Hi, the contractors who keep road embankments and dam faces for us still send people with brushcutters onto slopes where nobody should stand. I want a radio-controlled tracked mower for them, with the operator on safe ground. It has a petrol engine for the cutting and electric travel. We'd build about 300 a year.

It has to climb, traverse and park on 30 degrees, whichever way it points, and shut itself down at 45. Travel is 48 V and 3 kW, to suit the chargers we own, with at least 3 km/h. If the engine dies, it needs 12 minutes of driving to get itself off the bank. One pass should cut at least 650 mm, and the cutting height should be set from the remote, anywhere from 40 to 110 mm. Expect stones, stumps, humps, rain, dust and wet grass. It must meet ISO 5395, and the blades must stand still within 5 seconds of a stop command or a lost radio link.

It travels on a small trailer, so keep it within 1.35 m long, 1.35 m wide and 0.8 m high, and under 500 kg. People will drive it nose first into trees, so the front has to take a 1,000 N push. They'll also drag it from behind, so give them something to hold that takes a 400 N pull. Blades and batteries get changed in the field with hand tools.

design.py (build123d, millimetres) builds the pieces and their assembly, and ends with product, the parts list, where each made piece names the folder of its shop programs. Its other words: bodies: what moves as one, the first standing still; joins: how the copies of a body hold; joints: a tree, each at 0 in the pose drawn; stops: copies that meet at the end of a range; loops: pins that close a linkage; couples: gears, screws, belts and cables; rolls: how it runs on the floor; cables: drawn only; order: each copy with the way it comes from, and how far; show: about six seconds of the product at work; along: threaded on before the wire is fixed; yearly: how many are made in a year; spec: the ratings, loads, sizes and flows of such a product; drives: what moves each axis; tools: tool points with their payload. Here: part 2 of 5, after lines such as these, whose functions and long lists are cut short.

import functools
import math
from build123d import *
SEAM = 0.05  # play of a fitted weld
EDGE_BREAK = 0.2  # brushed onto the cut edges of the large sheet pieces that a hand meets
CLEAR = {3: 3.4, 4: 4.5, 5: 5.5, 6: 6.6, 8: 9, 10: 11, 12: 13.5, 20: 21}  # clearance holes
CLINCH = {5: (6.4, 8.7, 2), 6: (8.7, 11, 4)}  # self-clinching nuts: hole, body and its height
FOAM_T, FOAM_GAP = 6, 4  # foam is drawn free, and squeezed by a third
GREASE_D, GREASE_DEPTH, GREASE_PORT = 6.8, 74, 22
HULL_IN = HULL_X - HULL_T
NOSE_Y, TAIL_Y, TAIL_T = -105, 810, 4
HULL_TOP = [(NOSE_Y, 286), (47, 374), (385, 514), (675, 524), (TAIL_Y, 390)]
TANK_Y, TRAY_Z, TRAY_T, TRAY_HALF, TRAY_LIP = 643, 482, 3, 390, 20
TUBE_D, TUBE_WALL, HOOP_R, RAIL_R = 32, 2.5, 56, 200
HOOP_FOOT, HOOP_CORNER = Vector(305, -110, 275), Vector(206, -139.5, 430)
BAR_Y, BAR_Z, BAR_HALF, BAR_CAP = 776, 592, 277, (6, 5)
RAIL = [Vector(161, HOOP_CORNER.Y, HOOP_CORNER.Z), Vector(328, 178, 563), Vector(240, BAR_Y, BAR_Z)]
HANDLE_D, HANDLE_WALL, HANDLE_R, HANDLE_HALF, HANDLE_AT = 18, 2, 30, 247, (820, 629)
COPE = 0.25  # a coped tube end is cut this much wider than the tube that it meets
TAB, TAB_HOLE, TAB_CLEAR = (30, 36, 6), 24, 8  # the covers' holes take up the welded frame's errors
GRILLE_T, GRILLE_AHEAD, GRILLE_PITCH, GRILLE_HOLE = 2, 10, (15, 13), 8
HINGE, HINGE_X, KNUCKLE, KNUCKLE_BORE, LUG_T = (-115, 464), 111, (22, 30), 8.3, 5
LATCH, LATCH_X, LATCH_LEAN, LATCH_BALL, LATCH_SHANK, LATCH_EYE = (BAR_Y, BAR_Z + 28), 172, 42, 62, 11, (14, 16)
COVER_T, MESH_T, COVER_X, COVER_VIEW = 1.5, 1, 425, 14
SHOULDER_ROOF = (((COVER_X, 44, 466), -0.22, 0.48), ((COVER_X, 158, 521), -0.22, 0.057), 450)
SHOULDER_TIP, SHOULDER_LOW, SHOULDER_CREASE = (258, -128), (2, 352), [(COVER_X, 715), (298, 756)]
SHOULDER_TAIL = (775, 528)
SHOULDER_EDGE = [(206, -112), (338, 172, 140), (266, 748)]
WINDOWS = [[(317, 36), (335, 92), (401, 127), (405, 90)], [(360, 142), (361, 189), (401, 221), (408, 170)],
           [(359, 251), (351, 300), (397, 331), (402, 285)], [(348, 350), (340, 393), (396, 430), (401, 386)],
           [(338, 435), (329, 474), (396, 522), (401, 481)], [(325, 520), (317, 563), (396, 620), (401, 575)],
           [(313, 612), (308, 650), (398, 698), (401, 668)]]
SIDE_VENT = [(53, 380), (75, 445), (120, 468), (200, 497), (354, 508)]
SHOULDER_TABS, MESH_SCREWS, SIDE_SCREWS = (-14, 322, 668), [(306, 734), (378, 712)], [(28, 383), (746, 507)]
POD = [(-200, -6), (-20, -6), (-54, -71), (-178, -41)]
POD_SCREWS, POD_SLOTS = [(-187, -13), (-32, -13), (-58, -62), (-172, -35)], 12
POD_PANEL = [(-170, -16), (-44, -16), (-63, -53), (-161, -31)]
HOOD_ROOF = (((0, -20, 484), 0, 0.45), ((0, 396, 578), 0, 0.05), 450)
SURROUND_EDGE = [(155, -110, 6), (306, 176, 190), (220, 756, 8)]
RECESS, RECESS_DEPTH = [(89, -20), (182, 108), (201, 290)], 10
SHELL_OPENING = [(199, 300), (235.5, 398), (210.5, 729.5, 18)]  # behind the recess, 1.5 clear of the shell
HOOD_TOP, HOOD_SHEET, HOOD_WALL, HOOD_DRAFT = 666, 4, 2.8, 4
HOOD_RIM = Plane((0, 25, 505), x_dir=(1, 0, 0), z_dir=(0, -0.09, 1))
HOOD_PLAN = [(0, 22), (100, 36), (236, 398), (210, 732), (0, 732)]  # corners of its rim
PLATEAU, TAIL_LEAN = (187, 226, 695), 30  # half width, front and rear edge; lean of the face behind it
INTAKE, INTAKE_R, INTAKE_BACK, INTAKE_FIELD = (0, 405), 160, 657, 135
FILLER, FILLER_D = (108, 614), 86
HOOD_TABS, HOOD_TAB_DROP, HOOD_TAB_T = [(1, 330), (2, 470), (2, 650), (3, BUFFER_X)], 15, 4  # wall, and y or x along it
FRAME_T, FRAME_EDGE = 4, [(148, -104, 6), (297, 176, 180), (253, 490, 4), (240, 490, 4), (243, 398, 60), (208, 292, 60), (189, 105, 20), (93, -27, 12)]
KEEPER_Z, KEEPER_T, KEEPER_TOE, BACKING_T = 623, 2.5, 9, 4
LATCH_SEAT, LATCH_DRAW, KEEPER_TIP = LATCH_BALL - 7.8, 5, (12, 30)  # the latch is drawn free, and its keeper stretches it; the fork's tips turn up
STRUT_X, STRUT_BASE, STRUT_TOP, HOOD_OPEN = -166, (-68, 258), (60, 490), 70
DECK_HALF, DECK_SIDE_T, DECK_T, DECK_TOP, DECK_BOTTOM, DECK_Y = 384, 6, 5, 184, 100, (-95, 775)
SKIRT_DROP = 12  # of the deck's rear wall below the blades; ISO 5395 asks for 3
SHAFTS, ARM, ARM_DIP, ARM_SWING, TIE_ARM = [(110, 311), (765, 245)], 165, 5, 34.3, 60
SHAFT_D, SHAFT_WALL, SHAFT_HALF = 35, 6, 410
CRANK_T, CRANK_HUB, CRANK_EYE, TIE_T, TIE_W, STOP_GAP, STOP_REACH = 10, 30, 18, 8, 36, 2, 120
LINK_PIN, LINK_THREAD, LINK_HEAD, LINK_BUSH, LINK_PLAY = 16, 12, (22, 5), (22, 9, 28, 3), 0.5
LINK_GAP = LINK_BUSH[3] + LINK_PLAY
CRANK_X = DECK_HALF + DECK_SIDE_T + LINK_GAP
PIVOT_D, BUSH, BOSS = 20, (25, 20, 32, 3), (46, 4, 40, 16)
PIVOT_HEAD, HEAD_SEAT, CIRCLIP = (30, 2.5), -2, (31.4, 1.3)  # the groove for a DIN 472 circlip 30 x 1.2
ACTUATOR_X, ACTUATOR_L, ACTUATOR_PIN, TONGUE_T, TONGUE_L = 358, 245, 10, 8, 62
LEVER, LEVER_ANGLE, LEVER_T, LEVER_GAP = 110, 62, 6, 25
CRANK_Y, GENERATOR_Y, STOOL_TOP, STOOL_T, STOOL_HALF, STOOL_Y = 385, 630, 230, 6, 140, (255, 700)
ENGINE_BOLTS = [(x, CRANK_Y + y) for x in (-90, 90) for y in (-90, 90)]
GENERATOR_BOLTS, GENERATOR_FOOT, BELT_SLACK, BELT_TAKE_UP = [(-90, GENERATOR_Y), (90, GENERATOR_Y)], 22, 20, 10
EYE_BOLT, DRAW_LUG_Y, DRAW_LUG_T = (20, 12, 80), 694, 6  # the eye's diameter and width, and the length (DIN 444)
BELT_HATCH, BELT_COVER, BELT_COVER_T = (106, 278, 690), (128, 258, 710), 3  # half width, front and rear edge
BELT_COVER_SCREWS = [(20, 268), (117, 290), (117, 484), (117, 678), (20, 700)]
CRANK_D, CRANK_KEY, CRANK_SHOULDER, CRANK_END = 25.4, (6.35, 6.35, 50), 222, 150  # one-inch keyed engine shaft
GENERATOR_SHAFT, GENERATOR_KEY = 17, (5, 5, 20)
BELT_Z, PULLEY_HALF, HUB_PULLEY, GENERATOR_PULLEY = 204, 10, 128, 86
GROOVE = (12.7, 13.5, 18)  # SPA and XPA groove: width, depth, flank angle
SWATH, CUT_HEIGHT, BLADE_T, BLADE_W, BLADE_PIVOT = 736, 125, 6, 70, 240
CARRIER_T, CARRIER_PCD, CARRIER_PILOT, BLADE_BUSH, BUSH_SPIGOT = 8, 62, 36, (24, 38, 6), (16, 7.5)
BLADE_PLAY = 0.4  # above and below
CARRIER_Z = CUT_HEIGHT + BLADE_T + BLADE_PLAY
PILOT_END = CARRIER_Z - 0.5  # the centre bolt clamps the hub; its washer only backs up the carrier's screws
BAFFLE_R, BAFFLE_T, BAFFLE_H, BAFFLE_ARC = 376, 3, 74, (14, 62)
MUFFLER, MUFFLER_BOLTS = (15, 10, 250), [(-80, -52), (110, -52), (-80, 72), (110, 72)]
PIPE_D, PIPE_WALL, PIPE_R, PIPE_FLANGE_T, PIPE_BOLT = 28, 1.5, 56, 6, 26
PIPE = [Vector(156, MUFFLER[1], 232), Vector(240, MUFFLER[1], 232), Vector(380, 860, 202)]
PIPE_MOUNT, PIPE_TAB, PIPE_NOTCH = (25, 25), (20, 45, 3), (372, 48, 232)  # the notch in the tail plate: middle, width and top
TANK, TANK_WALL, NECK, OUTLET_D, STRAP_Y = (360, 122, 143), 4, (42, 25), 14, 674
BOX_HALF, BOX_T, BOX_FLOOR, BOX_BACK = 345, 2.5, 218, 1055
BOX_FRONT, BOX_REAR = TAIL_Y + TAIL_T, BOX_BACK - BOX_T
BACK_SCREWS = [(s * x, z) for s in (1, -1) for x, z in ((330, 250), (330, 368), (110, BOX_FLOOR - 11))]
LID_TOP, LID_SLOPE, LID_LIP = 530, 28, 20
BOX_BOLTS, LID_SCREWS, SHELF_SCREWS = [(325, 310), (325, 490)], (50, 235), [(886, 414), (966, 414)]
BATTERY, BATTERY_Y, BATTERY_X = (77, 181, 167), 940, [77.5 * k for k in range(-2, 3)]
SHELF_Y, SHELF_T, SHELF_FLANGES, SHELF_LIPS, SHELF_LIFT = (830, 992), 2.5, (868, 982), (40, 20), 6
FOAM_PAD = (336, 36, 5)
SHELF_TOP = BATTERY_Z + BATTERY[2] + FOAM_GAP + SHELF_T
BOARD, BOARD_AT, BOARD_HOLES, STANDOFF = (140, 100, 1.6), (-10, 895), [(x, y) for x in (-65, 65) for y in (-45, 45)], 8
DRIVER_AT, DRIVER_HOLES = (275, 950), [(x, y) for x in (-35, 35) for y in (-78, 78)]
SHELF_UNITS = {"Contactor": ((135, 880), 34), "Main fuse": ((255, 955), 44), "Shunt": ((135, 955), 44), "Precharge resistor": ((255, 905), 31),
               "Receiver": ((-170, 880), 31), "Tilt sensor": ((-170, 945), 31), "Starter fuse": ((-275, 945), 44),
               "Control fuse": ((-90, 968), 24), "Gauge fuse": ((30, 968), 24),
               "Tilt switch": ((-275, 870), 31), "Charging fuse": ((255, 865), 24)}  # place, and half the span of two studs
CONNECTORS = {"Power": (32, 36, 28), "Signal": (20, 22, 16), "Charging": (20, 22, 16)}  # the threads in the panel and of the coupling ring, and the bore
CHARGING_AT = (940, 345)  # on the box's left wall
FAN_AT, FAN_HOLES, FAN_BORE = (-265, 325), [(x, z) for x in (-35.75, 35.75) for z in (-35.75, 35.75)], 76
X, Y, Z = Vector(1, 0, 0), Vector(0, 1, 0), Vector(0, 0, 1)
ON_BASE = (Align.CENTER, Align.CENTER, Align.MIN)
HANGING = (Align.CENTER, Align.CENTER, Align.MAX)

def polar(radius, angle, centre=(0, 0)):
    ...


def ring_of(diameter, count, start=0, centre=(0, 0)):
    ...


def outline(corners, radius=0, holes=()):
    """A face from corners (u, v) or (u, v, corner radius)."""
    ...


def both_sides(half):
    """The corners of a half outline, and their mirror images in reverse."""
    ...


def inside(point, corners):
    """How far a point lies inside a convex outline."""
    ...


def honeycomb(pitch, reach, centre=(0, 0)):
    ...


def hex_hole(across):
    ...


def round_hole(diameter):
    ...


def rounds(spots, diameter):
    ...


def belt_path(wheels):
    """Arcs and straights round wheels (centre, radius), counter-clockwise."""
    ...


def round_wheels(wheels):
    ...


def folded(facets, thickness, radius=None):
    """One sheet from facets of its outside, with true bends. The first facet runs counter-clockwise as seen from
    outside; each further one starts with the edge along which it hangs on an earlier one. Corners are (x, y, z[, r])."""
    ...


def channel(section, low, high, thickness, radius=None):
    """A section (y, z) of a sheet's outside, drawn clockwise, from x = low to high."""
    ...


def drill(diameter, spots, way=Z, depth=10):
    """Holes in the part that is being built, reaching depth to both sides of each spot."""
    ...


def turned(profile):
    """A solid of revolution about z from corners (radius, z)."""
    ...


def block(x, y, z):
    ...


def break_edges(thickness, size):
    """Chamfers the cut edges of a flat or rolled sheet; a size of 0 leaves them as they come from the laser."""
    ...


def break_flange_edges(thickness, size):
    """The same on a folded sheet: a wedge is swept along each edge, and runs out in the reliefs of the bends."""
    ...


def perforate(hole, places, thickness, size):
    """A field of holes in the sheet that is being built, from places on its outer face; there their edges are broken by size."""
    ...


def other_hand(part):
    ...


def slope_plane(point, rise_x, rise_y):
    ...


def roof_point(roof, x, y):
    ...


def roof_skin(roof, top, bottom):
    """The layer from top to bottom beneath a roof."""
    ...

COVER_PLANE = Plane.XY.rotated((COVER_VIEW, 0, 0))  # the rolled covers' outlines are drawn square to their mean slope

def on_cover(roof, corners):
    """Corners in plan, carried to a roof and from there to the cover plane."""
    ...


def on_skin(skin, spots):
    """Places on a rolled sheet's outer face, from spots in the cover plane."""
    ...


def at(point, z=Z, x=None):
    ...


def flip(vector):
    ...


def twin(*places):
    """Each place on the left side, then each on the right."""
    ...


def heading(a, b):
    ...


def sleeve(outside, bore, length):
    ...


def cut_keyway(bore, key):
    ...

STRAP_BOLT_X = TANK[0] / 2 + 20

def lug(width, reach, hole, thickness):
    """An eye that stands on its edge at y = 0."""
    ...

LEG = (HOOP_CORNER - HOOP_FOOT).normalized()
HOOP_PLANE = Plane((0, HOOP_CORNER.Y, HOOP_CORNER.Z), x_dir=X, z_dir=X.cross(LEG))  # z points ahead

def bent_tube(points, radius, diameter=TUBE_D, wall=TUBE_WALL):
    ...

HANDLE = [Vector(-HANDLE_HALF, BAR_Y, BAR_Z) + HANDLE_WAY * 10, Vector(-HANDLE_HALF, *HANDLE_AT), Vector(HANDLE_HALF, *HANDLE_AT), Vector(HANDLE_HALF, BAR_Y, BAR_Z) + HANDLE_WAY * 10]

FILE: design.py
def make_handle():
    with BuildPart() as handle:
        add(bent_tube(HANDLE, HANDLE_R, HANDLE_D, HANDLE_WALL))
        drill(TUBE_D + COPE, [(0, BAR_Y, BAR_Z)], X, BAR_HALF)
    return handle.part


def make_tab():
    """Welded to a tube by its end; the origin is the tapped hole in its upper face."""
    width, length, thickness = TAB
    with BuildPart() as tab:
        with BuildSketch():
            add(outline([(-TAB_HOLE, -width / 2), (length - TAB_HOLE, -width / 2, 6), (length - TAB_HOLE, width / 2, 6), (-TAB_HOLE, width / 2)]))
            Circle(3, mode=Mode.SUBTRACT)
        extrude(amount=-thickness)
    return tab.part


def tab_on(point, along, plane, outward):
    """The place of a tab with its upper face in a plane, whose end touches the tube that passes a point."""
    along = along.normalized()
    out = plane.z_dir.cross(along).normalized()
    out *= math.copysign(1, out.dot(outward))
    height = (point - plane.origin).dot(plane.z_dir)
    nearest = max(0, abs(height + TAB[2] / 2) - TAB[2] / 2 - abs(along.dot(plane.z_dir)) * TAB[0] / 2)
    return at(point - plane.z_dir * height + out * (math.sqrt((TUBE_D / 2 + SEAM) ** 2 - nearest ** 2) + TAB_HOLE), plane.z_dir, out)


def rail_tab(y):
    k = int(y > RAIL[1].Y)
    along = RAIL[k + 1] - RAIL[k]
    return tab_on(RAIL[k] + along * ((y - RAIL[k].Y) / along.Y), along, slope_plane(*SHOULDER_ROOF[k]).offset(-COVER_T - MESH_T), X)


GRILLE_PLANE = HOOP_PLANE.offset(GRILLE_AHEAD)
GRILLE_TABS = [tab_on(HOOP_PLANE.origin, X, GRILLE_PLANE, -Z), *twin(tab_on(HOOP_FOOT + LEG * 64, LEG, GRILLE_PLANE, -X))]
COVER_TABS = [rail_tab(y) for y in SHOULDER_TABS]


def saddle_lug(reach, radius, hole, thickness):
    """An eye on a guard tube, whose axis is the origin."""
    with BuildPart() as part:
        with BuildSketch():
            add(round_wheels([((0, 0), 14), ((reach, 0), radius)]))
            Circle(TUBE_D / 2 + SEAM, mode=Mode.SUBTRACT)
            with Locations((reach, 0)):
                Circle(hole / 2, mode=Mode.SUBTRACT)
        extrude(amount=thickness)
    return part.part


HOOP_AXIS = (HOOP_CORNER.Y, HOOP_CORNER.Z)


def make_hinge_lug():
    return saddle_lug(math.dist(HINGE, HOOP_AXIS), 10, 8.3, LUG_T)


def make_latch_lug():
    return saddle_lug(LATCH[1] - BAR_Z, 7, 5.3, 3)


def make_grille(edge_break=EDGE_BREAK):
    """Drawn in the hoop's plane, from the middle of its crossbar."""
    half = [(285, -194, 3), (190, -19, 45)]
    screws = [tuple(GRILLE_PLANE.to_local_coords(tab.position))[:2] for tab in GRILLE_TABS]
    edge = both_sides(half)
    spots = [(i * GRILLE_PITCH[0], -34 - j * GRILLE_PITCH[1]) for j in range(12) for i in range(-18, 19)]
    spots = [s for s in spots if inside(s, edge) > 11 and min(math.dist(s, screw) for screw in screws) > 13]
    with BuildPart() as grille:
        extrude(outline(edge, holes=rounds(screws, TAB_CLEAR)), GRILLE_T)
        break_edges(GRILLE_T, edge_break)
        perforate(round_hole(GRILLE_HOLE), [Pos(*spot, GRILLE_T) for spot in spots], GRILLE_T, edge_break)
    return grille.part


# ---------------------------------------------------------------- shoulder covers

SHOULDER_CORNER = roof_point(SHOULDER_ROOF, COVER_X, 44)
POD_TIP = roof_point(SHOULDER_ROOF, *SHOULDER_TIP)
POD_PLANE = Plane(SHOULDER_CORNER, x_dir=SHOULDER_CORNER - POD_TIP, z_dir=(POD_TIP - SHOULDER_CORNER).cross(Vector(COVER_X, *SHOULDER_LOW) - SHOULDER_CORNER))
REAR_ROOF = slope_plane(*SHOULDER_ROOF[1])
MESH_PLACES = [at(roof_point(SHOULDER_ROOF, *spot), REAR_ROOF.z_dir) for spot in MESH_SCREWS]


def cover_holes():
    for place in COVER_TABS + MESH_PLACES:
        drill(TAB_CLEAR if place in COVER_TABS else 7, [place.position], Plane(place).z_dir)


@functools.cache
def make_shoulder_top_left(edge_break=EDGE_BREAK):
    with BuildPart() as top:
        with BuildSketch(COVER_PLANE):
            add(outline(on_cover(SHOULDER_ROOF, [SHOULDER_TIP, *SHOULDER_EDGE, SHOULDER_CREASE[1], SHOULDER_CREASE[0], (COVER_X, 44)])))
            for window in WINDOWS:
                add(outline(on_cover(SHOULDER_ROOF, window), 5), mode=Mode.SUBTRACT)
        extrude(amount=700)
        add(roof_skin(SHOULDER_ROOF, 0, COVER_T), mode=Mode.INTERSECT)
        cover_holes()
        break_edges(COVER_T, edge_break)
    return top.part


def make_shoulder_top_right(edge_break=EDGE_BREAK):
    return other_hand(make_shoulder_top_left(edge_break))


@functools.cache
def make_shoulder_side_left(edge_break=EDGE_BREAK):
    """The cover's flank with its vent, the facet that carries the corner pod, and the flap that closes its tail."""
    under = Z * -(COVER_T + 0.5)
    corner, low = SHOULDER_CORNER + (Vector(COVER_X, *SHOULDER_LOW) - SHOULDER_CORNER).normalized() * 2.3, Vector(COVER_X, *SHOULDER_LOW)
    ridge, crease = (roof_point(SHOULDER_ROOF, COVER_X, y) + under for y in (SHOULDER_ROOF[1][0][1], SHOULDER_CREASE[0][1]))
    tail, inner = Vector(COVER_X, *SHOULDER_TAIL), roof_point(SHOULDER_ROOF, *SHOULDER_CREASE[1]) + under
    flap, tip = crease + (tail - crease).normalized() * 2, -(SHOULDER_CORNER - POD_TIP).length
    hem = [(y, z + 3) for y, z in HULL_TOP]
    flank = [low, (COVER_X, *hem[1]), *((COVER_X, *c) for c in SIDE_VENT), (COVER_X, *hem[2]), (COVER_X, hem[3][0] + 2, hem[3][1]), (COVER_X, 735, 472, 3), tail, crease, (*ridge, 438), corner]
    with BuildPart() as side:
        add(folded([flank, [corner, low, *(POD_PLANE.from_local_coords((tip, v)) for v in (-6, -2.1))],
                    [flap, tail, inner + (tail - crease) * 0.15, inner + flap - crease]], COVER_T, 2))
        with BuildSketch(POD_PLANE):
            add(outline(POD_PANEL, 3))
            with Locations(*POD_SCREWS):
                Circle(CLEAR[4] / 2)
        extrude(amount=-COVER_T, mode=Mode.SUBTRACT)
        drill(TAB_CLEAR, [(COVER_X, *spot) for spot in SIDE_SCREWS], X)
        break_flange_edges(COVER_T, edge_break)
    return side.part


def make_shoulder_side_right(edge_break=EDGE_BREAK):
    return other_hand(make_shoulder_side_left(edge_break))


@functools.cache
def make_shoulder_mesh_left(edge_break=EDGE_BREAK):
    edge = on_cover(SHOULDER_ROOF, [(239, -46, 4), (340, 172, 140), (274, 700, 4), (292, 746, 4), (414, 708, 4), (414, 76, 4), (300, -46, 4)])
    windows = [on_cover(SHOULDER_ROOF, window) for window in WINDOWS]
    screws = on_cover(SHOULDER_ROOF, [tuple(place.position)[:2] for place in COVER_TABS + MESH_PLACES])
    spots = [s for s in honeycomb(12.5, 380, (360, 500)) if s[0] < 405 and max(inside(s, w) for w in windows) > -2 and min(math.dist(s, screw) for screw in screws) > 12]
    skin = roof_skin(SHOULDER_ROOF, COVER_T, COVER_T + MESH_T)
    with BuildPart() as mesh:
        add(skin)
        cover_holes()
        extrude(COVER_PLANE * outline(edge), 700, mode=Mode.INTERSECT)
        break_edges(MESH_T, edge_break)
        perforate(hex_hole(8), on_skin(skin, spots), MESH_T, edge_break)
    return mesh.part


def make_shoulder_mesh_right(edge_break=EDGE_BREAK):
    return other_hand(make_shoulder_mesh_left(edge_break))


def make_side_mesh(edge_break=EDGE_BREAK):
    edge = [(44, 377), (66, 453), (116, 478), (198, 507), (385, 520)]
    spots = [s for s in honeycomb(11, 170, (200, 450)) if inside(s, edge) > 6]
    with BuildPart() as mesh:
        extrude(outline(edge, 1), MESH_T)
        break_edges(MESH_T, edge_break)
        perforate(hex_hole(7), [place for spot in spots for place in (Pos(*spot, MESH_T), at(spot, -Z, X))], MESH_T, edge_break)
    return mesh.part


POD_FLANGE = 3


@functools.cache
def make_pod_left():
    """A louvred bezel on a flange, drawn in the pod's facet."""
    a, b, c, d = (Vector(*corner) for corner in POD_PANEL)
    foot, crown = [(-181, -9), (-37, -9), (-61, -59), (-167, -35)], [(-176, -12), (-40, -12), (-62, -56), (-165, -33)]
    with BuildPart() as pod:
        with BuildSketch():
            add(outline(POD, 4))
        extrude(amount=POD_FLANGE)
        add(Solid.make_loft([Pos(0, 0, z) * outline(corners, 4).outer_wire() for z, corners in ((POD_FLANGE, foot), (10, crown))], True))
        with BuildSketch(Plane.XY.offset(8)):
            add(outline(POD_PANEL, 2))
        extrude(amount=2, mode=Mode.SUBTRACT)
        with BuildSketch():
            for k in range(POD_SLOTS):
                top, bottom = (p + (q - p) * ((k + 0.6) / (POD_SLOTS + 0.2)) for p, q in ((a, b), (d, c)))
                with Locations((top + bottom) / 2):
                    SlotOverall((top - bottom).length - 2, 4.5, rotation=heading(tuple(bottom), tuple(top)))
        extrude(amount=10, mode=Mode.SUBTRACT)
        with Locations(*((*spot, POD_FLANGE) for spot in POD_SCREWS)):
            Cylinder(4.5, 10, align=ON_BASE, mode=Mode.SUBTRACT)
            Hole(CLEAR[4] / 2 + 0.15)
    return pod.part


def make_pod_right():
    return other_hand(make_pod_left())


# ---------------------------------------------------------------- hood

def hood_walls():
    """The planes of the shell's drafted walls on its left side, from the nose to the tail."""
    rim = [Vector(x, y, HOOD_RIM.origin.Z + 0.09 * (y - HOOD_RIM.origin.Y)) for x, y in HOOD_PLAN]
    lean = math.tan(math.radians(HOOD_DRAFT))
    return [Plane(a, x_dir=b - a, z_dir=(b - a).normalized().cross(HOOD_RIM.z_dir) + HOOD_RIM.z_dir * lean) for a, b in zip(rim, rim[1:])]


def mirrored_plane(plane):
    return Plane(flip(plane.origin), z_dir=flip(plane.z_dir))


def trimmed(planes, inset):
    solid = block((-420, 420), (-120, 880), (440, HOOD_TOP + 10))
    for plane in planes:
        solid = solid.split(plane.offset(-inset), Keep.BOTTOM)
    return solid


def shared_edge(solid, a, b):
    way = a.z_dir.cross(b.z_dir).normalized()
    edges = solid.edges().filter_by(GeomType.LINE).filter_by(lambda e: e.tangent_at(0).cross(way).length < 1e-4)
    return min(edges, key=lambda e: sum(abs((e.center() - p.origin).dot(p.z_dir)) for p in (a, b)))


@functools.cache
def hood_prism(inset):
    nose, facet, side, tail = hood_walls()
    solid = trimmed([nose, facet, side, tail, *map(mirrored_plane, (nose, facet, side))], inset)
    solid = solid.fillet(300 - inset, [shared_edge(solid, nose, mirrored_plane(nose))])
    for a, b, radius in ((nose, facet, 25), (facet, side, 20), (side, tail, 20)):
        solid = solid.fillet(radius - inset, [shared_edge(solid, a, b), shared_edge(solid, mirrored_plane(a), mirrored_plane(b))])
    return solid


HOOD_BACK = Plane((0, PLATEAU[2], HOOD_TOP), x_dir=X, z_dir=(0, *polar(1, TAIL_LEAN)))


@functools.cache
def hood_body(inset):
    """The shell's outside, or with an inset its inside: a crown with a long nose, cut by the drafted walls."""
    top = Plane.XY.offset(HOOD_TOP)
    front, side = Plane((0, PLATEAU[1], HOOD_TOP), z_dir=(0, -0.72, 1)), Plane((PLATEAU[0], 400, HOOD_TOP), z_dir=(1, 0.025, 0.67))
    crown = trimmed([top, front, side, mirrored_plane(side), HOOD_BACK], inset)
    for end, radius in ((front, 105), (HOOD_BACK, 20)):
        crown = crown.fillet(radius - inset, [shared_edge(crown, end, side), shared_edge(crown, end, mirrored_plane(side))])
    crown = crown.fillet(14 - inset, crown.faces().sort_by(Axis.Z)[-1].edges())
    body = crown.intersect(hood_prism(inset)).solids()[0]
    creases = new_edges(crown, hood_prism(inset), combined=body)
    return body.fillet(10 - inset, creases.filter_by(lambda edge: edge.center().Z > HOOD_RIM.origin.Z))


def intake_outline(grow):
    """The opening in the hood's top: round ahead, and notched for the filler."""
    r, back, notch = INTAKE_R + grow, INTAKE_BACK + grow, FILLER_D / 2 + 29 - grow
    return outline([(-r, INTAKE[1] - r, r - 0.5), (r, INTAKE[1] - r, r - 0.5), (r, FILLER[1] - notch, 8), (FILLER[0] - notch, FILLER[1] - notch, notch),
                    (FILLER[0] - notch, back, 8), (-r, back, 14)])


def hood_tab_places():
    """On the outside of the shell's skirt, below the surround: z points out, x up."""
    places = []
    for wall, station in HOOD_TABS:
        plane, roof = hood_walls()[wall], slope_plane(*HOOD_ROOF[1]).offset(-COVER_T - SEAM)
        along = roof.z_dir.cross(plane.z_dir).normalized()
        up = plane.z_dir.cross(along)
        point = plane.origin + up * ((roof.origin - plane.origin).dot(roof.z_dir) / up.dot(roof.z_dir))
        measure, rise = Y if wall < 3 else X, HOOD_TAB_T * plane.z_dir.dot(roof.z_dir) / up.dot(roof.z_dir)
        places.append(at(point + along * ((station - point.dot(measure)) / along.dot(measure)) - up * (HOOD_TAB_DROP + max(0, rise)), plane.z_dir, up))
    return places


KEEPER_PLACE = at((LATCH_X, PLATEAU[2] + (HOOD_TOP - KEEPER_Z) * math.tan(math.radians(TAIL_LEAN)), KEEPER_Z), HOOD_BACK.z_dir, -X)
KEEPER_SCREWS = [(-8, 3), (8, 3)]
KEEPERS = [KEEPER_PLACE, Pos(-2 * LATCH_X, 0, 0) * KEEPER_PLACE]
SHELL_HOLES = [*((5.5, place) for place in twin(*hood_tab_places())), *((5, keeper * Pos(*spot)) for keeper in KEEPERS for spot in KEEPER_SCREWS)]
OPENING_SHIFT = round(HOOD_RIM.to_local_coords(Vector(0, FILLER[1], HOOD_TOP)).Y - FILLER[1])  # the openings are routed square to the rim


def make_hood_shell():
    """Drawn on its rim, which is the trim plane of the forming tool."""
    with BuildPart() as shell:
        add(hood_body(0))
        add(hood_body(HOOD_WALL), mode=Mode.SUBTRACT)
        split(bisect_by=HOOD_RIM)
        with BuildSketch(HOOD_RIM.location * Pos(0, OPENING_SHIFT)):
            add(intake_outline(0))
            with Locations(FILLER):
                Circle(FILLER_D / 2)
        extrude(amount=HOOD_TOP, mode=Mode.SUBTRACT)
        for diameter, place in SHELL_HOLES:
            drill(diameter, [place.position], Plane(place).z_dir)
    with BuildPart() as laid:
        add(HOOD_RIM.location.inverse() * shell.part)
    return laid.part


def make_intake_panel(edge_break=EDGE_BREAK):
    spots = [s for s in honeycomb(11, INTAKE_FIELD, (0, CRANK_Y)) if 16 < math.dist(s, (0, CRANK_Y)) < INTAKE_FIELD - 2]
    with BuildPart() as panel:
        extrude(intake_outline(10), COVER_T)
        break_edges(COVER_T, edge_break)
        perforate(round_hole(20), [Pos(0, CRANK_Y, COVER_T)], COVER_T, edge_break)
        perforate(round_hole(7), [Pos(*spot, COVER_T) for spot in spots], COVER_T, edge_break)
    return panel.part


TAPE_T = 2  # thick enough to follow the shell's growth in the sun
TAPE_Z = HOOD_TOP - HOOD_WALL - TAPE_T


def make_intake_tape():
    return fused(Solid.extrude(Face(intake_outline(9.5).outer_wire(), [intake_outline(0.5).outer_wire()]), Z * TAPE_T))


FRONT_ROOF = slope_plane(*HOOD_ROOF[0])
LEAF_T, LEAF_Y = 10, FRONT_ROOF.to_local_coords(Vector(0, *HINGE))


def plug_weld_holes():
    """Each hinge leaf is welded from beneath, through the frame and the surround."""
    drill(14, [FRONT_ROOF.from_local_coords((x, LEAF_Y.Y + 26)) for x in (HINGE_X, -HINGE_X)], FRONT_ROOF.z_dir)


def make_hood_frame():
    """Doubles the surround from the hinges to the shell's tabs, and takes the gas spring's thrust."""
    with BuildPart() as layer:
        with BuildSketch(COVER_PLANE):
            add(outline(on_cover(HOOD_ROOF, both_sides(FRAME_EDGE))))
        extrude(amount=700)
        add(roof_skin(HOOD_ROOF, COVER_T + SEAM, COVER_T + FRAME_T), mode=Mode.INTERSECT)
    with BuildPart() as frame:
        add(Solid.thicken(Shell([face for face in layer.faces() if face.normal_at().Z > 0.8]), -FRAME_T))
        plug_weld_holes()
    return frame.part


def make_surround(edge_break=EDGE_BREAK):
    with BuildPart() as surround:
        with BuildSketch(COVER_PLANE):
            add(outline(on_cover(HOOD_ROOF, both_sides(SURROUND_EDGE))))
            add(outline(on_cover(HOOD_ROOF, both_sides([(*RECESS[0], 4), (*RECESS[1], 4), *RECESS[2:], *SHELL_OPENING]))), mode=Mode.SUBTRACT)
        extrude(amount=700)
        add(roof_skin(HOOD_ROOF, 0, COVER_T), mode=Mode.INTERSECT)
        plug_weld_holes()
        break_edges(COVER_T, edge_break)
    return surround.part


def make_hood_mesh(edge_break=EDGE_BREAK):
    half = [(RECESS[0][0] + 4, RECESS[0][1] - 6), (RECESS[1][0] + 6, RECESS[1][1] - 3), (RECESS[2][0] + 6, RECESS[2][1] + 2)]
    bite = [(199, RECESS[2][1] + 2), (102, 31, 20), (0, 16, 200)]
    field, covered = on_cover(HOOD_ROOF, both_sides(RECESS)), on_cover(HOOD_ROOF, both_sides([(203, 300), *bite[1:]]))
    spots = [s for s in honeycomb(12, 220, (0, 250)) if inside(s, field) > 5 and inside(s, covered) < -6]
    skin = roof_skin(HOOD_ROOF, RECESS_DEPTH, RECESS_DEPTH + MESH_T)
    with BuildPart() as mesh:
        add(skin)
        extrude(COVER_PLANE * outline(on_cover(HOOD_ROOF, both_sides(half + bite))), 700, mode=Mode.INTERSECT)
        break_edges(MESH_T, edge_break)
        perforate(hex_hole(8.5), on_skin(skin, spots), MESH_T, edge_break)
    return mesh.part


def make_recess_wall():
    """A strip on edge between the surround and its sunken mesh."""
    corners = [COVER_PLANE.from_local_coords(c) for c in on_cover(HOOD_ROOF, both_sides([(x + 2, y - 2) for x, y in RECESS[::-1]]))]
    up = COVER_PLANE.z_dir
    with BuildPart() as wall:
        add(folded([[a + up * 700, a, b, b + up * 700][::1 if k else -1] for k, (a, b) in enumerate(zip(corners, corners[1:]))], COVER_T, 3))
        add(roof_skin(HOOD_ROOF, COVER_T + SEAM, RECESS_DEPTH - SEAM), mode=Mode.INTERSECT)
    return wall.part


def make_hood_tab():
    with BuildPart() as tab:
        with BuildSketch():
            add(outline([(HOOD_TAB_DROP, -12), (HOOD_TAB_DROP, 12), (-9, 12, 5), (-9, -12, 5)]))
            Circle(2, mode=Mode.SUBTRACT)
        extrude(amount=HOOD_TAB_T)
    return tab.part


def make_hinge_leaf():
    with BuildPart() as leaf:
        with BuildSketch():
            add(outline(both_sides([(23, 0, 2), (18, 42, 6)])))
        extrude(amount=LEAF_T)
    return leaf.part


def make_hinge_knuckle():
    return sleeve(KNUCKLE[0], KNUCKLE_BORE, KNUCKLE[1])


STRUT_LUG_REACH = -FRONT_ROOF.to_local_coords(Vector(0, *STRUT_TOP)).Z - COVER_T - FRAME_T - 2 * SEAM


def make_strut_lug():
    return lug(26, STRUT_LUG_REACH, 8.2, 5)


LATCH_PLACE = at((LATCH_X, *LATCH), (0, *polar(1, 90 + LATCH_LEAN)), X)


def make_keeper():
    """A fork on the hood's tail; the latch's ball seats on it, behind its raised tips."""
    seat = Plane(KEEPER_PLACE.inverse() * LATCH_PLACE).offset(LATCH_SEAT + LATCH_DRAW)
    _, ledge, _ = seat.origin - seat.y_dir * (seat.origin.Z / seat.y_dir.Z)
    (_, *knee), (_, *tip) = (seat.from_local_coords((0, *spot)) for spot in ((10, 0), polar(*KEEPER_TIP, (10, 0))))
    with BuildPart() as keeper:
        add(folded([[(-15, -KEEPER_TOE, 0, 3), (-15, ledge, 0), (15, ledge, 0), (15, -KEEPER_TOE, 0, 3)],
                    [(-15, ledge, 0), (15, ledge, 0), (15, *knee), (-15, *knee)], [(-15, *knee), (15, *knee), (15, *tip, 4), (-15, *tip, 4)]], KEEPER_T))
        with BuildSketch(seat):
            with Locations((0, 20 - LATCH_SHANK / 2 - 0.2)):
                SlotOverall(40, LATCH_SHANK + 0.4, rotation=90)
        extrude(amount=8, both=True, mode=Mode.SUBTRACT)
        drill(CLEAR[4], KEEPER_SCREWS)
    return keeper.part


def make_keeper_backing():
    """Inside the shell; it spreads the latch's pull to the stiff edges of the tail."""
    with BuildPart() as backing:
        with BuildSketch():
            add(outline(both_sides([(14, -7, 3), (14, 8, 3), (4, 28, 2)])))
            with Locations(*KEEPER_SCREWS):
                Circle(2, mode=Mode.SUBTRACT)
        extrude(amount=BACKING_T)
    return backing.part


# ---------------------------------------------------------------- deck, lift and cutter

DECK_PINS = [polar(ARM, 180 + ARM_DIP, shaft) for shaft in SHAFTS]
TIE_ANGLE = 270 - ARM_SWING / 2
TIE_PINS = [polar(TIE_ARM, TIE_ANGLE, shaft) for shaft in SHAFTS]
LEVER_PIN = polar(LEVER, LEVER_ANGLE, SHAFTS[0])
ACTUATOR_BASE = (LEVER_PIN[0] + ACTUATOR_L, LEVER_PIN[1])
STROKE = math.dist(ACTUATOR_BASE, polar(LEVER, LEVER_ANGLE + ARM_SWING, SHAFTS[0])) - ACTUATOR_L
DECK_UNDER = DECK_TOP - DECK_T
PIPE_WAY = (PIPE[2] - PIPE[1]).normalized()
PIPE_SIDE = Z.cross(PIPE_WAY).normalized()
TAB_ROOT = PIPE[1] + PIPE_WAY * ((DECK_TOP + PIPE_MOUNT[1] + PIPE_TAB[2] / 2 - PIPE[1].Z) / PIPE_WAY.Z) + PIPE_SIDE * (PIPE_D / 2 + SEAM)
MOUNT_AT = tuple(TAB_ROOT + PIPE_SIDE * PIPE_TAB[1])[:2]
COVER_SPOTS = [(s * x, y) for s in (1, -1) for x, y in BELT_COVER_SCREWS]


def make_deck_top(edge_break=EDGE_BREAK):
    """Grass enters under its short front lip; its rear wall reaches below the blades, and keeps stones in and the chains out."""
    (front, back), (half, first, last) = DECK_Y, BELT_HATCH
    with BuildPart() as deck:
        add(channel([(front, DECK_TOP - 32), (front, DECK_TOP), (back, DECK_TOP), (back, CUT_HEIGHT - SKIRT_DROP)], SEAM - DECK_HALF, DECK_HALF - SEAM, DECK_T))
        with BuildSketch(Plane.XY.offset(DECK_TOP)):
            add(outline(both_sides([(half, first), (half, last)]), 6))
        extrude(amount=-DECK_T, mode=Mode.SUBTRACT)
        drill(6, [(*spot, DECK_TOP) for spot in (*COVER_SPOTS, MOUNT_AT)])
        drill(CLEAR[8], [(*spot, DECK_TOP) for spot in MUFFLER_BOLTS])
        break_edges(DECK_T, edge_break)
    return deck.part


def make_belt_cover(edge_break=EDGE_BREAK):
    """One of two halves that close the deck round the blade hub; they come off from below to change the belt."""
    half, front, back = BELT_COVER
    with BuildPart() as cover:
        with BuildSketch():
            add(outline([(0.25, front), (half, front, 12), (half, back, 12), (0.25, back)]))
            with Locations((0, CRANK_Y)):
                Circle(HUB_BARREL / 2 + 2, mode=Mode.SUBTRACT)
            with Locations(*BELT_COVER_SCREWS):
                Circle(CLEAR[6] / 2, mode=Mode.SUBTRACT)
        extrude(amount=BELT_COVER_T)
        break_edges(BELT_COVER_T, edge_break)
    return cover.part


def make_deck_side(edge_break=EDGE_BREAK):
    """A skid with two ears, by which the deck hangs on the lift cranks."""
    (fy, fz), (ry, rz) = DECK_PINS
    with BuildPart() as side:
        with BuildSketch():
            add(outline([(NOSE_Y, DECK_TOP), (NOSE_Y, DECK_BOTTOM, 70), (DECK_Y[1], DECK_BOTTOM, 12), (DECK_Y[1], DECK_TOP), (ry + 45, DECK_TOP, 10), (ry + 18, rz + 20, 18), (ry - 18, rz + 20, 18),
                         (ry - 45, DECK_TOP, 10), (fy + 75, DECK_TOP, 10), (fy + 17, fz + 20, 18), (fy - 20, fz + 20, 18), (fy - 20, DECK_TOP, 6)]))
            with Locations(*DECK_PINS):
                Circle(LINK_BUSH[0] / 2, mode=Mode.SUBTRACT)
        extrude(amount=DECK_SIDE_T)
        break_edges(DECK_SIDE_T, edge_break)
    return side.part


def make_baffle():
    with BuildPart() as baffle:
        with BuildSketch(Plane.XZ):
            with Locations((BAFFLE_R, 0)):
                Rectangle(BAFFLE_T, BAFFLE_H, align=Align.MIN)
        revolve(axis=Axis.Z, revolution_arc=BAFFLE_ARC[1] - BAFFLE_ARC[0])
        break_edges(BAFFLE_T, EDGE_BREAK)
    return baffle.part


def make_engine_stool():
    """Carries engine and generator over the belt; the generator slides in slots to tension it."""
    (front, back), low, travel = STOOL_Y, DECK_TOP + SEAM, BELT_SLACK + BELT_TAKE_UP
    with BuildPart() as stool:
        add(folded([[(-STOOL_HALF, front, STOOL_TOP), (STOOL_HALF, front, STOOL_TOP), (STOOL_HALF, back, STOOL_TOP), (-STOOL_HALF, back, STOOL_TOP)],
                    *([(x, front, STOOL_TOP), (x, back, STOOL_TOP), (x, back, low), (x, front, low)] for x in (STOOL_HALF, -STOOL_HALF))], STOOL_T, 8))
        with BuildSketch(Plane.XY.offset(STOOL_TOP)):
            with Locations((0, CRANK_Y)):
                Circle(45)
            with Locations(*ENGINE_BOLTS):
                Circle(CLEAR[10] / 2)
            with Locations((0, (BELT_TAKE_UP - BELT_SLACK) / 2)):
                with Locations((0, GENERATOR_Y)):
                    SlotCenterToCenter(travel, GENERATOR_PULLEY + 4, rotation=90)
                with Locations(*GENERATOR_BOLTS):
                    RectangleRounded(CLEAR[10], CLEAR[10] + travel + 2, 1)
        extrude(amount=-STOOL_T, mode=Mode.SUBTRACT)
    return stool.part


EYE_RISE = GENERATOR_FOOT + EYE_BOLT[1] / 2


def make_draw_lug():
    """An eye bolt draws the generator toward it."""
    return lug(26, EYE_RISE - SEAM, CLEAR[10], DRAW_LUG_T)


SHIELD_FOOT = DECK_TOP + 4


def make_heat_shield():
    x, y, z = MUFFLER
    foot, top = SHIELD_FOOT + COVER_T, z + 62
    with BuildPart() as shield:
        add(folded([[(x - 140, y - 78, foot), (x + 140, y - 78, foot), (x + 140, y - 53, foot), (x - 140, y - 53, foot)],
                    [(x - 140, y - 53, foot), (x + 140, y - 53, foot), (x + 140, y - 53, top - 30), (x - 140, y - 53, top - 30)],
                    [(x - 140, y - 53, top - 30), (x + 140, y - 53, top - 30), (x + 140, y - 23, top), (x - 140, y - 23, top)],
                    [(x - 140, y - 23, top), (x + 140, y - 23, top), (x + 140, y + 35, top, 5), (x - 140, y + 35, top, 5)]], COVER_T, 2))
        drill(CLEAR[8], [(*spot, foot) for spot in MUFFLER_BOLTS[:2]])
    return shield.part


def make_tail_pipe():
    """Rides on the deck, and leads the exhaust out under the tail plate at every height of cut."""
    return bent_tube(PIPE, PIPE_R, PIPE_D, PIPE_WALL)


def flange_face():
    return round_wheels([((-PIPE_BOLT, 0), 10), ((0, 0), 22), ((PIPE_BOLT, 0), 10), ((0, 0), 22)])

def make_pipe_flange():
    with BuildPart() as flange:
        with BuildSketch():
            add(flange_face())
            Circle(PIPE_D / 2 + 0.15, mode=Mode.SUBTRACT)
            with GridLocations(2 * PIPE_BOLT, 1, 2, 1):
                Circle(CLEAR[8] / 2, mode=Mode.SUBTRACT)
        extrude(amount=PIPE_FLANGE_T)
    return flange.part


def make_pipe_tab():
    """Stands on a silicone mount, which gives as the hot pipe grows."""
    width, reach, thickness = PIPE_TAB
    return lug(width, reach, CLEAR[6], thickness)


def make_cross_shaft():
    with BuildPart() as shaft:
        with BuildSketch():
            Circle(SHAFT_D / 2)
            Circle(SHAFT_D / 2 - SHAFT_WALL, mode=Mode.SUBTRACT)
        extrude(amount=SHAFT_HALF, both=True)
        seat, floor = BUSH[0] / 2, SHAFT_HALF - BUSH[1] - 6
        add([turned([(0, s * SHAFT_HALF), (seat, s * SHAFT_HALF), (seat, s * floor), (0, s * (floor - 0.6 * seat))]) for s in (1, -1)], mode=Mode.SUBTRACT)
    return shaft.part


def make_crank():
    """A bell crank: the long arm carries the deck, the short one the tie rod."""
    pins = [polar(ARM, 180 + ARM_DIP), polar(TIE_ARM, TIE_ANGLE)]
    with BuildPart() as crank:
        with BuildSketch():
            add(round_wheels([((0, 0), CRANK_HUB), *((pin, CRANK_EYE) for pin in pins)]))
            Circle(SHAFT_D / 2 + 0.15, mode=Mode.SUBTRACT)
            with Locations(*pins):
                Circle(LINK_THREAD / 2, mode=Mode.SUBTRACT)
        extrude(amount=CRANK_T)
    return crank.part


def make_lift_lever():
    """One of a pair beside the actuator's rod. The deck hangs on the end of the slot, and rides up over a hump without loading the actuator."""
    slot = Edge.make_circle(LEVER, Plane.XY, 0, ARM_SWING + 2)
    with BuildPart() as lever:
        with BuildSketch():
            add(round_wheels([((0, 0), CRANK_HUB), *((polar(LEVER, (ARM_SWING + 2) * k / 2), 14) for k in range(3))]))
            Circle(SHAFT_D / 2 + 0.15, mode=Mode.SUBTRACT)
            SlotArc(slot, ACTUATOR_PIN + 0.2, mode=Mode.SUBTRACT)
        extrude(amount=LEVER_T)
    return lever.part


def make_lift_stop():
    """Above each rear crank; it takes the chassis' weight when the deck is pushed right up, and the tie rods then pull."""
    reach = HULL_IN - CRANK_X + 1
    with BuildPart() as stop:
        with BuildSketch():
            add(outline([(0, 0), (reach, 0), (reach, 14, 4), (0, 50)]))
        extrude(amount=CRANK_T)
    return stop.part


def make_tie_rod():
    length = math.dist(*SHAFTS)
    with BuildPart() as tie:
        with BuildSketch():
            with Locations((length / 2, 0)):
                SlotCenterToCenter(length, TIE_W)
            with Locations((0, 0), (length, 0)):
                Circle(LINK_BUSH[0] / 2, mode=Mode.SUBTRACT)
        extrude(amount=TIE_T)
    return tie.part


LINK_GRIP, LINK_RELIEF = LINK_BUSH[1] + LINK_GAP + LINK_PLAY, (9.4, 2.65)


def link_pin_profile():
    """Corners (radius, z) from the tip to the head; the shoulder is z = 0."""
    r, thread, tip, (neck, relief) = LINK_PIN / 2 - 0.04, LINK_THREAD / 2, -CRANK_T - 1.2, LINK_RELIEF
    return [(thread - 1.2, tip), (thread, tip + 1.2), (thread, -relief), (neck / 2, -relief), (neck / 2, 0), (r - 0.3, 0), (r, 0.3), (r, LINK_GRIP)]


def make_link_pin():
    """A shoulder pin that is screwed tight into its crank with thread lock, and turns in a bush."""
    profile = link_pin_profile()
    with BuildPart() as pin:
        with BuildSketch(Plane.XZ):
            add(outline([(0, profile[0][1]), *profile, (0, LINK_GRIP)]))
        revolve(axis=Axis.Z)
        with BuildSketch(Plane.XY.offset(LINK_GRIP)):
            RegularPolygon(LINK_HEAD[0] / 2, 6, major_radius=False)
        extrude(amount=LINK_HEAD[1])
    return pin.part


CLEVIS_HALF = LEVER_GAP / 2 + LEVER_T
# pin: hole, grip, and the groove and thickness of its DIN 6799 clip
PINS = {"Actuator pin": (ACTUATOR_PIN, 2 * CLEVIS_HALF + 0.6, 8, 1), "Strut pin": (8, 13.6, 6, 0.7)}


def pin_profile(hole, grip, groove, clip):
    """A clevis pin under its head at z = 0; corners (radius, z) from the head to the tip."""
    r, end = hole / 2 - 0.1, -grip - clip - 3.2
    return [(hole / 2 + 2.5, 3), (hole / 2 + 3, 2.5), (hole / 2 + 3, 0), (r, 0), (r, -grip), (groove / 2, -grip), (groove / 2, -grip - clip - 0.2), (r, -grip - clip - 0.2), (r, end + 0.8), (r - 0.8, end)]


def clevis_pin(kind):
    profile = pin_profile(*PINS[kind])
    with BuildPart() as pin:
        with BuildSketch(Plane.XZ):
            add(outline([(0, profile[0][1]), *profile, (0, profile[-1][1])]))
        revolve(axis=Axis.Z)
    return pin.part


def make_actuator_pin():
    return clevis_pin("Actuator pin")


def make_strut_pin():
    return clevis_pin("Strut pin")


HEAD_TOP = HEAD_SEAT + PIVOT_HEAD[1]
CLIP_GROOVE = (HEAD_TOP + 0.1, HEAD_TOP + 0.1 + CIRCLIP[1])


def make_pivot_boss():
    """Welded into the hull's side, whose outer face is z = 0. The pin's head lies between its shoulder and a circlip."""
    (flange, proud, spigot, length), seat, groove, (low, high) = BOSS, PIVOT_HEAD[0] / 2, CIRCLIP[0] / 2, CLIP_GROOVE
    with BuildPart() as boss:
        with BuildSketch(Plane.XZ):
            add(outline([(PIVOT_D / 2, HEAD_SEAT - 0.5), (PIVOT_D / 2 + 0.5, HEAD_SEAT), (seat, HEAD_SEAT), (seat, low), (groove, low), (groove, high), (seat, high), (seat, proud - 0.5), (seat + 0.5, proud),
                         (flange / 2 - 2, proud), (flange / 2, proud - 2), (flange / 2, 0), (spigot / 2, 0), (spigot / 2, 0.5 - length), (spigot / 2 - 0.5, -length), (PIVOT_D / 2, -length)]))
        revolve(axis=Axis.Z)
    return boss.part


PIVOT_L, PIVOT_PORT = 40, 30


def pivot_pin_profile():
    """Corners (radius, z) from the tip to the top of the head, which is z = 0."""
    r, head, thick = PIVOT_D / 2 - 0.025, PIVOT_HEAD[0] / 2 - 0.15, PIVOT_HEAD[1]
    return [(r - 0.8, -PIVOT_L), (r, 0.8 - PIVOT_L), (r, -thick), (head - 0.5, -thick), (head, 0.5 - thick), (head, 0)]


def make_pivot_pin():
    with BuildPart() as pin:
        with BuildSketch(Plane.XZ):
            add(outline([(0, -PIVOT_L), *pivot_pin_profile(), (0, 0)]))
        revolve(axis=Axis.Z)
        Cylinder(4, 10, align=HANGING, mode=Mode.SUBTRACT)
        Cylinder(GREASE_D / 2, PIVOT_PORT + 3, align=HANGING, mode=Mode.SUBTRACT)
        drill(3, [(-6, 0, -PIVOT_PORT)], X, 6)
    return pin.part


def make_actuator_tongue():
    with BuildPart() as tongue:
        with BuildSketch():
            add(outline([(-12, -12, 10), (TONGUE_L, -22, 3), (TONGUE_L, 22, 3), (-12, 12, 10)]))
            Circle(ACTUATOR_PIN / 2, mode=Mode.SUBTRACT)
        extrude(amount=TONGUE_T)
    return tongue.part


def make_actuator_gusset():
    reach = HULL_IN - ACTUATOR_X - TONGUE_T / 2 - 2 * SEAM
    with BuildPart() as gusset:
        with BuildSketch():
            add(outline([(0, 22), (24, 22, 6), (reach, -50), (reach, TONGUE_L), (0, TONGUE_L)]))
        extrude(amount=TONGUE_T)
    return gusset.part


def v_groove(diameter):
    """Corners (radius, z) of a pulley's rim, from above to below."""
    width, depth, flank = GROOVE
    r, floor = diameter / 2, width / 2 - depth * math.tan(math.radians(flank))
    return [(r, width / 2), (r - depth, floor), (r - depth, -floor), (r, -width / 2)]


HUB_FOOT, HUB_BARREL, CARRIER_THREAD = CARRIER_Z + CARRIER_T, 84, 20


def make_blade_hub():
    """Keyed to the crankshaft; it carries the rotor below and the belt's driving pulley above. The belt's plane is z = 0."""
    top, foot, low, r, bore = CRANK_SHOULDER - BELT_Z, HUB_FOOT - BELT_Z, PILOT_END - BELT_Z, HUB_PULLEY / 2, CRANK_D / 2
    with BuildPart() as hub:
        with BuildSketch(Plane.XZ):
            add(outline([(bore, top - 0.5), (bore + 0.5, top), (24, top), (24, PULLEY_HALF), (r, PULLEY_HALF), *v_groove(HUB_PULLEY), (r, -PULLEY_HALF), (HUB_BARREL / 2, -PULLEY_HALF), (HUB_BARREL / 2, foot),
                         (CARRIER_PILOT / 2 - 0.15, foot), (CARRIER_PILOT / 2 - 0.15, low + 0.5), (CARRIER_PILOT / 2 - 0.65, low), (bore, low)]))
        revolve(axis=Axis.Z)
        drill(10, [(*spot, foot) for spot in ring_of(CARRIER_PCD, 4, 45)], Z, CARRIER_THREAD)
        drill(8.5, [(*spot, foot) for spot in ring_of(CARRIER_PCD, 4, 45)], Z, CARRIER_THREAD + 5)
        cut_keyway(CRANK_D, CRANK_KEY)
    return hub.part


def make_generator_pulley():
    top, r, bore = CRANK_SHOULDER - BELT_Z, GENERATOR_PULLEY / 2, GENERATOR_SHAFT / 2
    with BuildPart() as pulley:
        with BuildSketch(Plane.XZ):
            add(outline([(bore, top - 0.5), (bore + 0.5, top), (18, top), (18, PULLEY_HALF), (r, PULLEY_HALF), *v_groove(GENERATOR_PULLEY), (r, -PULLEY_HALF), (bore, -PULLEY_HALF)]))
        revolve(axis=Axis.Z)
        cut_keyway(GENERATOR_SHAFT, GENERATOR_KEY)
    return pulley.part


def make_belt():
    width, _, flank = GROOVE
    wheels = [((0, CRANK_Y), HUB_PULLEY / 2), ((0, GENERATOR_Y), GENERATOR_PULLEY / 2)]
    path, narrow = Wire(belt_path(wheels)), width / 2 - 10 * math.tan(math.radians(flank))
    with BuildPart() as belt:
        with BuildSketch(Plane(path @ 0, x_dir=(path % 0).cross(Z), z_dir=path % 0)):
            Polygon((-10, -narrow), (0, -width / 2), (0, width / 2), (-10, narrow), align=None)
        sweep(path=path)
    return belt.part


def make_blade_carrier(edge_break=EDGE_BREAK):
    with BuildPart() as carrier:
        with BuildSketch():
            add(round_wheels([((-BLADE_PIVOT, 0), 30), ((0, 0), 55), ((BLADE_PIVOT, 0), 30), ((0, 0), 55)]))
            Circle(CARRIER_PILOT / 2, mode=Mode.SUBTRACT)
            with Locations(*ring_of(CARRIER_PCD, 4, 45)):
                Circle(CLEAR[10] / 2, mode=Mode.SUBTRACT)
            with Locations((-BLADE_PIVOT, 0), (BLADE_PIVOT, 0)):
                Circle(BUSH_SPIGOT[0] / 2, mode=Mode.SUBTRACT)
        extrude(amount=CARRIER_T)
        break_edges(CARRIER_T, edge_break)
    return carrier.part


BLADE_TIP = round(math.sqrt((SWATH / 2) ** 2 - (BLADE_W / 2) ** 2)) - BLADE_PIVOT
BLADE_BEVEL, BLADE_LAND = 30, 0.4
BLADE_RUN = (BLADE_T - BLADE_LAND) / math.tan(math.radians(BLADE_BEVEL))


def blade_blank():
    half, run = BLADE_W / 2, BLADE_RUN
    with BuildPart() as blade:
        with BuildSketch():
            add(outline([(-30, -half + run + 1, 14), (22, -half + run + 1), (34, -half), (BLADE_TIP, -half), (BLADE_TIP, half), (34, half), (22, half - run - 1), (-30, half - run - 1, 14)]))
            Circle(BLADE_BUSH[0] / 2, mode=Mode.SUBTRACT)
        extrude(amount=BLADE_T)
    return blade.part


def make_blade():
    """Swings on its bush; both long edges are ground, so that it can be turned round."""
    half, run = BLADE_W / 2, BLADE_RUN
    with BuildPart() as blade:
        add(blade_blank())
        with BuildSketch(Plane.YZ):
            for side in (1, -1):
                add(outline([(side * half, BLADE_LAND), (side * half, BLADE_T), (side * (half - run), BLADE_T)]))
        extrude(amount=BLADE_TIP, mode=Mode.SUBTRACT)
    return blade.part


BUSH_HEIGHT = BLADE_BUSH[2] + BLADE_T + 2 * BLADE_PLAY


def blade_bush_profile():
    """Corners (radius, z) from the spigot's end to the flange's rim."""
    (neck, flange, thick), spigot, top = BLADE_BUSH, BUSH_SPIGOT[0] / 2 - 0.04, BUSH_HEIGHT + BUSH_SPIGOT[1]
    return [(spigot - 0.5, top), (spigot, top - 0.5), (spigot, BUSH_HEIGHT), (neck / 2 - 0.15, BUSH_HEIGHT), (neck / 2 - 0.15, thick), (flange / 2, thick)]


def make_blade_bush():
    """Its spigot takes the blade's pull into the carrier; the screw only clamps."""
    profile, rim = blade_bush_profile(), BLADE_BUSH[1] / 2
    with BuildPart() as bush:
        with BuildSketch(Plane.XZ):
            add(outline([*profile, (rim, 1), (rim - 1, 0), (13.5, 0), (6.25, 7.25), (6.25, profile[0][1])]))
        revolve(axis=Axis.Z)
    return bush.part


NECK_AT, TANK_OUTLET = (FILLER[0], FILLER[1] + 5 - TANK_Y), (0, -TANK[1] / 2, 60)


def tank_body(inset):
    width, depth, height = TANK
    with BuildPart() as body:
        with Locations((0, 0, inset)):
            Box(width - 2 * inset, depth - 2 * inset, height - 2 * inset, align=ON_BASE)
        fillet(body.edges(), 10 - inset)
        with Locations((*NECK_AT, height - 10)):
            Cylinder(NECK[0] / 2 - inset, NECK[1] + 10 - inset, align=ON_BASE)
        fillet(body.edges(Select.NEW), 2 + inset)
    return body.part


def make_fuel_tank():
    with BuildPart() as tank:
        add(tank_body(0))
        add(tank_body(TANK_WALL), mode=Mode.SUBTRACT)
        drill(36, [(*NECK_AT, TANK[2] + NECK[1])], Z, 16)
        drill(OUTLET_D, [TANK_OUTLET], Y)
    return tank.part


def make_tank_strap():
    half, top, t = TANK[0] / 2 + COVER_T + 1.5, TRAY_Z + TANK[2] + FOAM_GAP + COVER_T, COVER_T
    section = [(-STRAP_BOLT_X - 12, TRAY_Z + t), (-half, TRAY_Z + t), (-half, top), (half, top), (half, TRAY_Z + t), (STRAP_BOLT_X + 12, TRAY_Z + t)]
    front, back = STRAP_Y - 18, STRAP_Y + 18
    with BuildPart() as strap:
        add(folded([[(a[0], front, a[1]), (a[0], back, a[1]), (b[0], back, b[1]), (b[0], front, b[1])][::1 if k else -1] for k, (a, b) in enumerate(zip(section, section[1:]))], t, 3))
        drill(CLEAR[6], [(s * STRAP_BOLT_X, STRAP_Y, TRAY_Z) for s in (1, -1)])
    return strap.part


# ---------------------------------------------------------------- control box

LID_PLANE = Plane((0, BOX_FRONT, LID_TOP), x_dir=X, z_dir=(0, *polar(1, 90 - LID_SLOPE)))  # its upper face
LID_L = (BOX_BACK + 2 - BOX_FRONT) / math.cos(math.radians(LID_SLOPE))
LID_X, BOX_IN = BOX_HALF + COVER_T, BOX_HALF - BOX_T
LID_PLACES = [at(LID_PLANE.from_local_coords((LID_X, along, -13)), X, Y) for along in LID_SCREWS]


def under_lid(y):
    return LID_TOP - (y - BOX_FRONT) * math.tan(math.radians(LID_SLOPE)) - 4.5


@functools.cache
def make_box_side_left(edge_break=EDGE_BREAK, charging=True):
    low, front_top, rear_top = BOX_FLOOR + BOX_T + 1, LID_TOP - 25, under_lid(BOX_REAR) - 1
    with BuildPart() as side:
        add(folded([[(BOX_HALF, BOX_FRONT, BOX_FLOOR), (BOX_HALF, BOX_REAR, BOX_FLOOR), (BOX_HALF, BOX_REAR, under_lid(BOX_REAR)), (BOX_HALF, BOX_FRONT, under_lid(BOX_FRONT))],
                    *([(BOX_HALF, y, low), (BOX_HALF, y, top), (BOX_HALF - width, y, top, 3), (BOX_HALF - width, y, low, 3)] for y, top, width in ((BOX_FRONT, front_top, 34), (BOX_REAR, rear_top, 25)))], BOX_T))
        drill(CLEAR[8], [(x, BOX_FRONT, z) for x, z in BOX_BOLTS], Y)
        with BuildSketch(Plane.YZ.offset(BOX_HALF)):
            with Locations(*((y, z + SHELF_LIFT / 2) for y, z in SHELF_SCREWS)):
                SlotCenterToCenter(SHELF_LIFT, CLEAR[5], rotation=90)  # the shelf is raised to free the batteries
        extrude(amount=-BOX_T, mode=Mode.SUBTRACT)
        drill(CLINCH[5][0], [place.position for place in LID_PLACES], X)
        drill(CLINCH[5][0], [(x, BOX_REAR, z) for x, z in BACK_SCREWS[:2]], Y)
        if charging:
            drill(CONNECTORS["Charging"][0] + 0.5, [(BOX_HALF, *CHARGING_AT)], X)
        break_flange_edges(BOX_T, edge_break)
    return side.part


def make_box_side_right(edge_break=EDGE_BREAK):
    return other_hand(make_box_side_left(edge_break, False))


DRIVER_SPOTS = [(s * DRIVER_AT[0] + x, DRIVER_AT[1] + y) for s in (1, -1) for x, y in DRIVER_HOLES]
BOX_SKIRT = BOX_FLOOR - 21


def make_box_floor(edge_break=EDGE_BREAK):
    """Two lips stiffen it under the batteries; the rear one turns down, so that they slide out over it. The gap ahead drains the box."""
    half, front, top = BOX_IN - SEAM, BOX_FRONT + 1.5, BOX_FLOOR + BOX_T
    with BuildPart() as box:
        add(folded([[(-half, front + BOX_T, top), (half, front + BOX_T, top), (half, BOX_REAR, top), (-half, BOX_REAR, top)],
                    [(-305, front + BOX_T, top), (305, front + BOX_T, top), (305, front + BOX_T, top + 26, 3), (-305, front + BOX_T, top + 26, 3)],
                    [(-half, BOX_REAR, top), (half, BOX_REAR, top), (half, BOX_REAR, BOX_SKIRT, 3), (-half, BOX_REAR, BOX_SKIRT, 3)]], BOX_T))
        drill(CLEAR[5], [(*spot, top) for spot in DRIVER_SPOTS])
        drill(CLINCH[5][0], [(x, BOX_REAR, z) for x, z in BACK_SCREWS[2::3]], Y)
        break_flange_edges(BOX_T, edge_break)
    return box.part


VENTS = [FAN_AT, (-FAN_AT[0], FAN_AT[1])]


def make_box_back(edge_break=EDGE_BREAK):
    """Comes off for the batteries and drivers; the fan draws through one louvred filter, and the air leaves by the other."""
    with BuildPart() as back:
        with BuildSketch(Plane.XZ.offset(-BOX_BACK)):
            add(outline(both_sides([(BOX_HALF - 1, BOX_SKIRT), (BOX_HALF - 1, under_lid(BOX_BACK))]), 3))
            with Locations(*VENTS):
                Circle(FAN_BORE / 2, mode=Mode.SUBTRACT)
                with Locations(*FAN_HOLES):
                    Circle(CLEAR[4] / 2, mode=Mode.SUBTRACT)
            with Locations(*BACK_SCREWS):
                Circle(3.25, mode=Mode.SUBTRACT)
        extrude(amount=BOX_T)
        break_edges(BOX_T, edge_break)
    return back.part


def make_battery_stop():
    with BuildPart() as stop:
        with BuildSketch():
            add(outline(both_sides([(190, 0), (190, BATTERY_Y + BATTERY[1] / 2 + 0.5 - BOX_REAR, 4)])))
        extrude(amount=BOX_T)
    return stop.part


def make_battery_tray():
    """Open to the rear."""
    half, depth, rim = BATTERY_X[-1] + BATTERY[0] / 2 + 2.5, BATTERY[1] / 2 + 2.5, 22
    corners = [Vector(half, depth), Vector(half, -depth), Vector(-half, -depth), Vector(-half, depth)]
    sides = [(a + (b - a).normalized() * 5, b - (b - a).normalized() * 5) for a, b in zip(corners, corners[1:])]
    with BuildPart() as tray:
        add(folded([corners, *([a, b, (*(b + Z * rim), 3), (*(a + Z * rim), 3)] for a, b in sides)], 2))
    return tray.part


BOARD_SPOTS = [(BOARD_AT[0] + x, BOARD_AT[1] + y) for x, y in BOARD_HOLES]
UNIT_SPOTS = [(x + s * span, y) for (x, y), span in SHELF_UNITS.values() for s in (-1, 1)]


def make_shelf():
    """Holds the batteries down, and carries the electronics; a lip along each long edge stiffens it."""
    (front, back), (first, last), low, half = SHELF_Y, SHELF_FLANGES, SHELF_TOP - SHELF_T, BOX_IN - 8
    with BuildPart() as shelf:
        add(folded([[(-BOX_IN, back, low), (BOX_IN, back, low), (BOX_IN, front + SHELF_T, low), (-BOX_IN, front + SHELF_T, low)],
                    *([(x, first, low), (x, last, low), (x, last, low + 32, 3), (x, first, low + 32, 3)] for x in (BOX_IN, -BOX_IN)),
                    *([(-half, y, low), (half, y, low), (half, y, low + lip, 3), (-half, y, low + lip, 3)] for y, lip in ((front + SHELF_T, -SHELF_LIPS[0]), (back, SHELF_LIPS[1])))], SHELF_T))
        drill(CLINCH[5][0], [(s * BOX_IN, *spot) for spot in SHELF_SCREWS for s in (1, -1)], X)
        drill(4, [(*spot, low) for spot in UNIT_SPOTS])
        drill(4.2, [(*spot, low) for spot in BOARD_SPOTS])
    return shelf.part


def make_foam_pad():
    with BuildPart() as pad:
        with BuildSketch():
            RectangleRounded(*FOAM_PAD)
        extrude(amount=FOAM_T)
    return pad.part
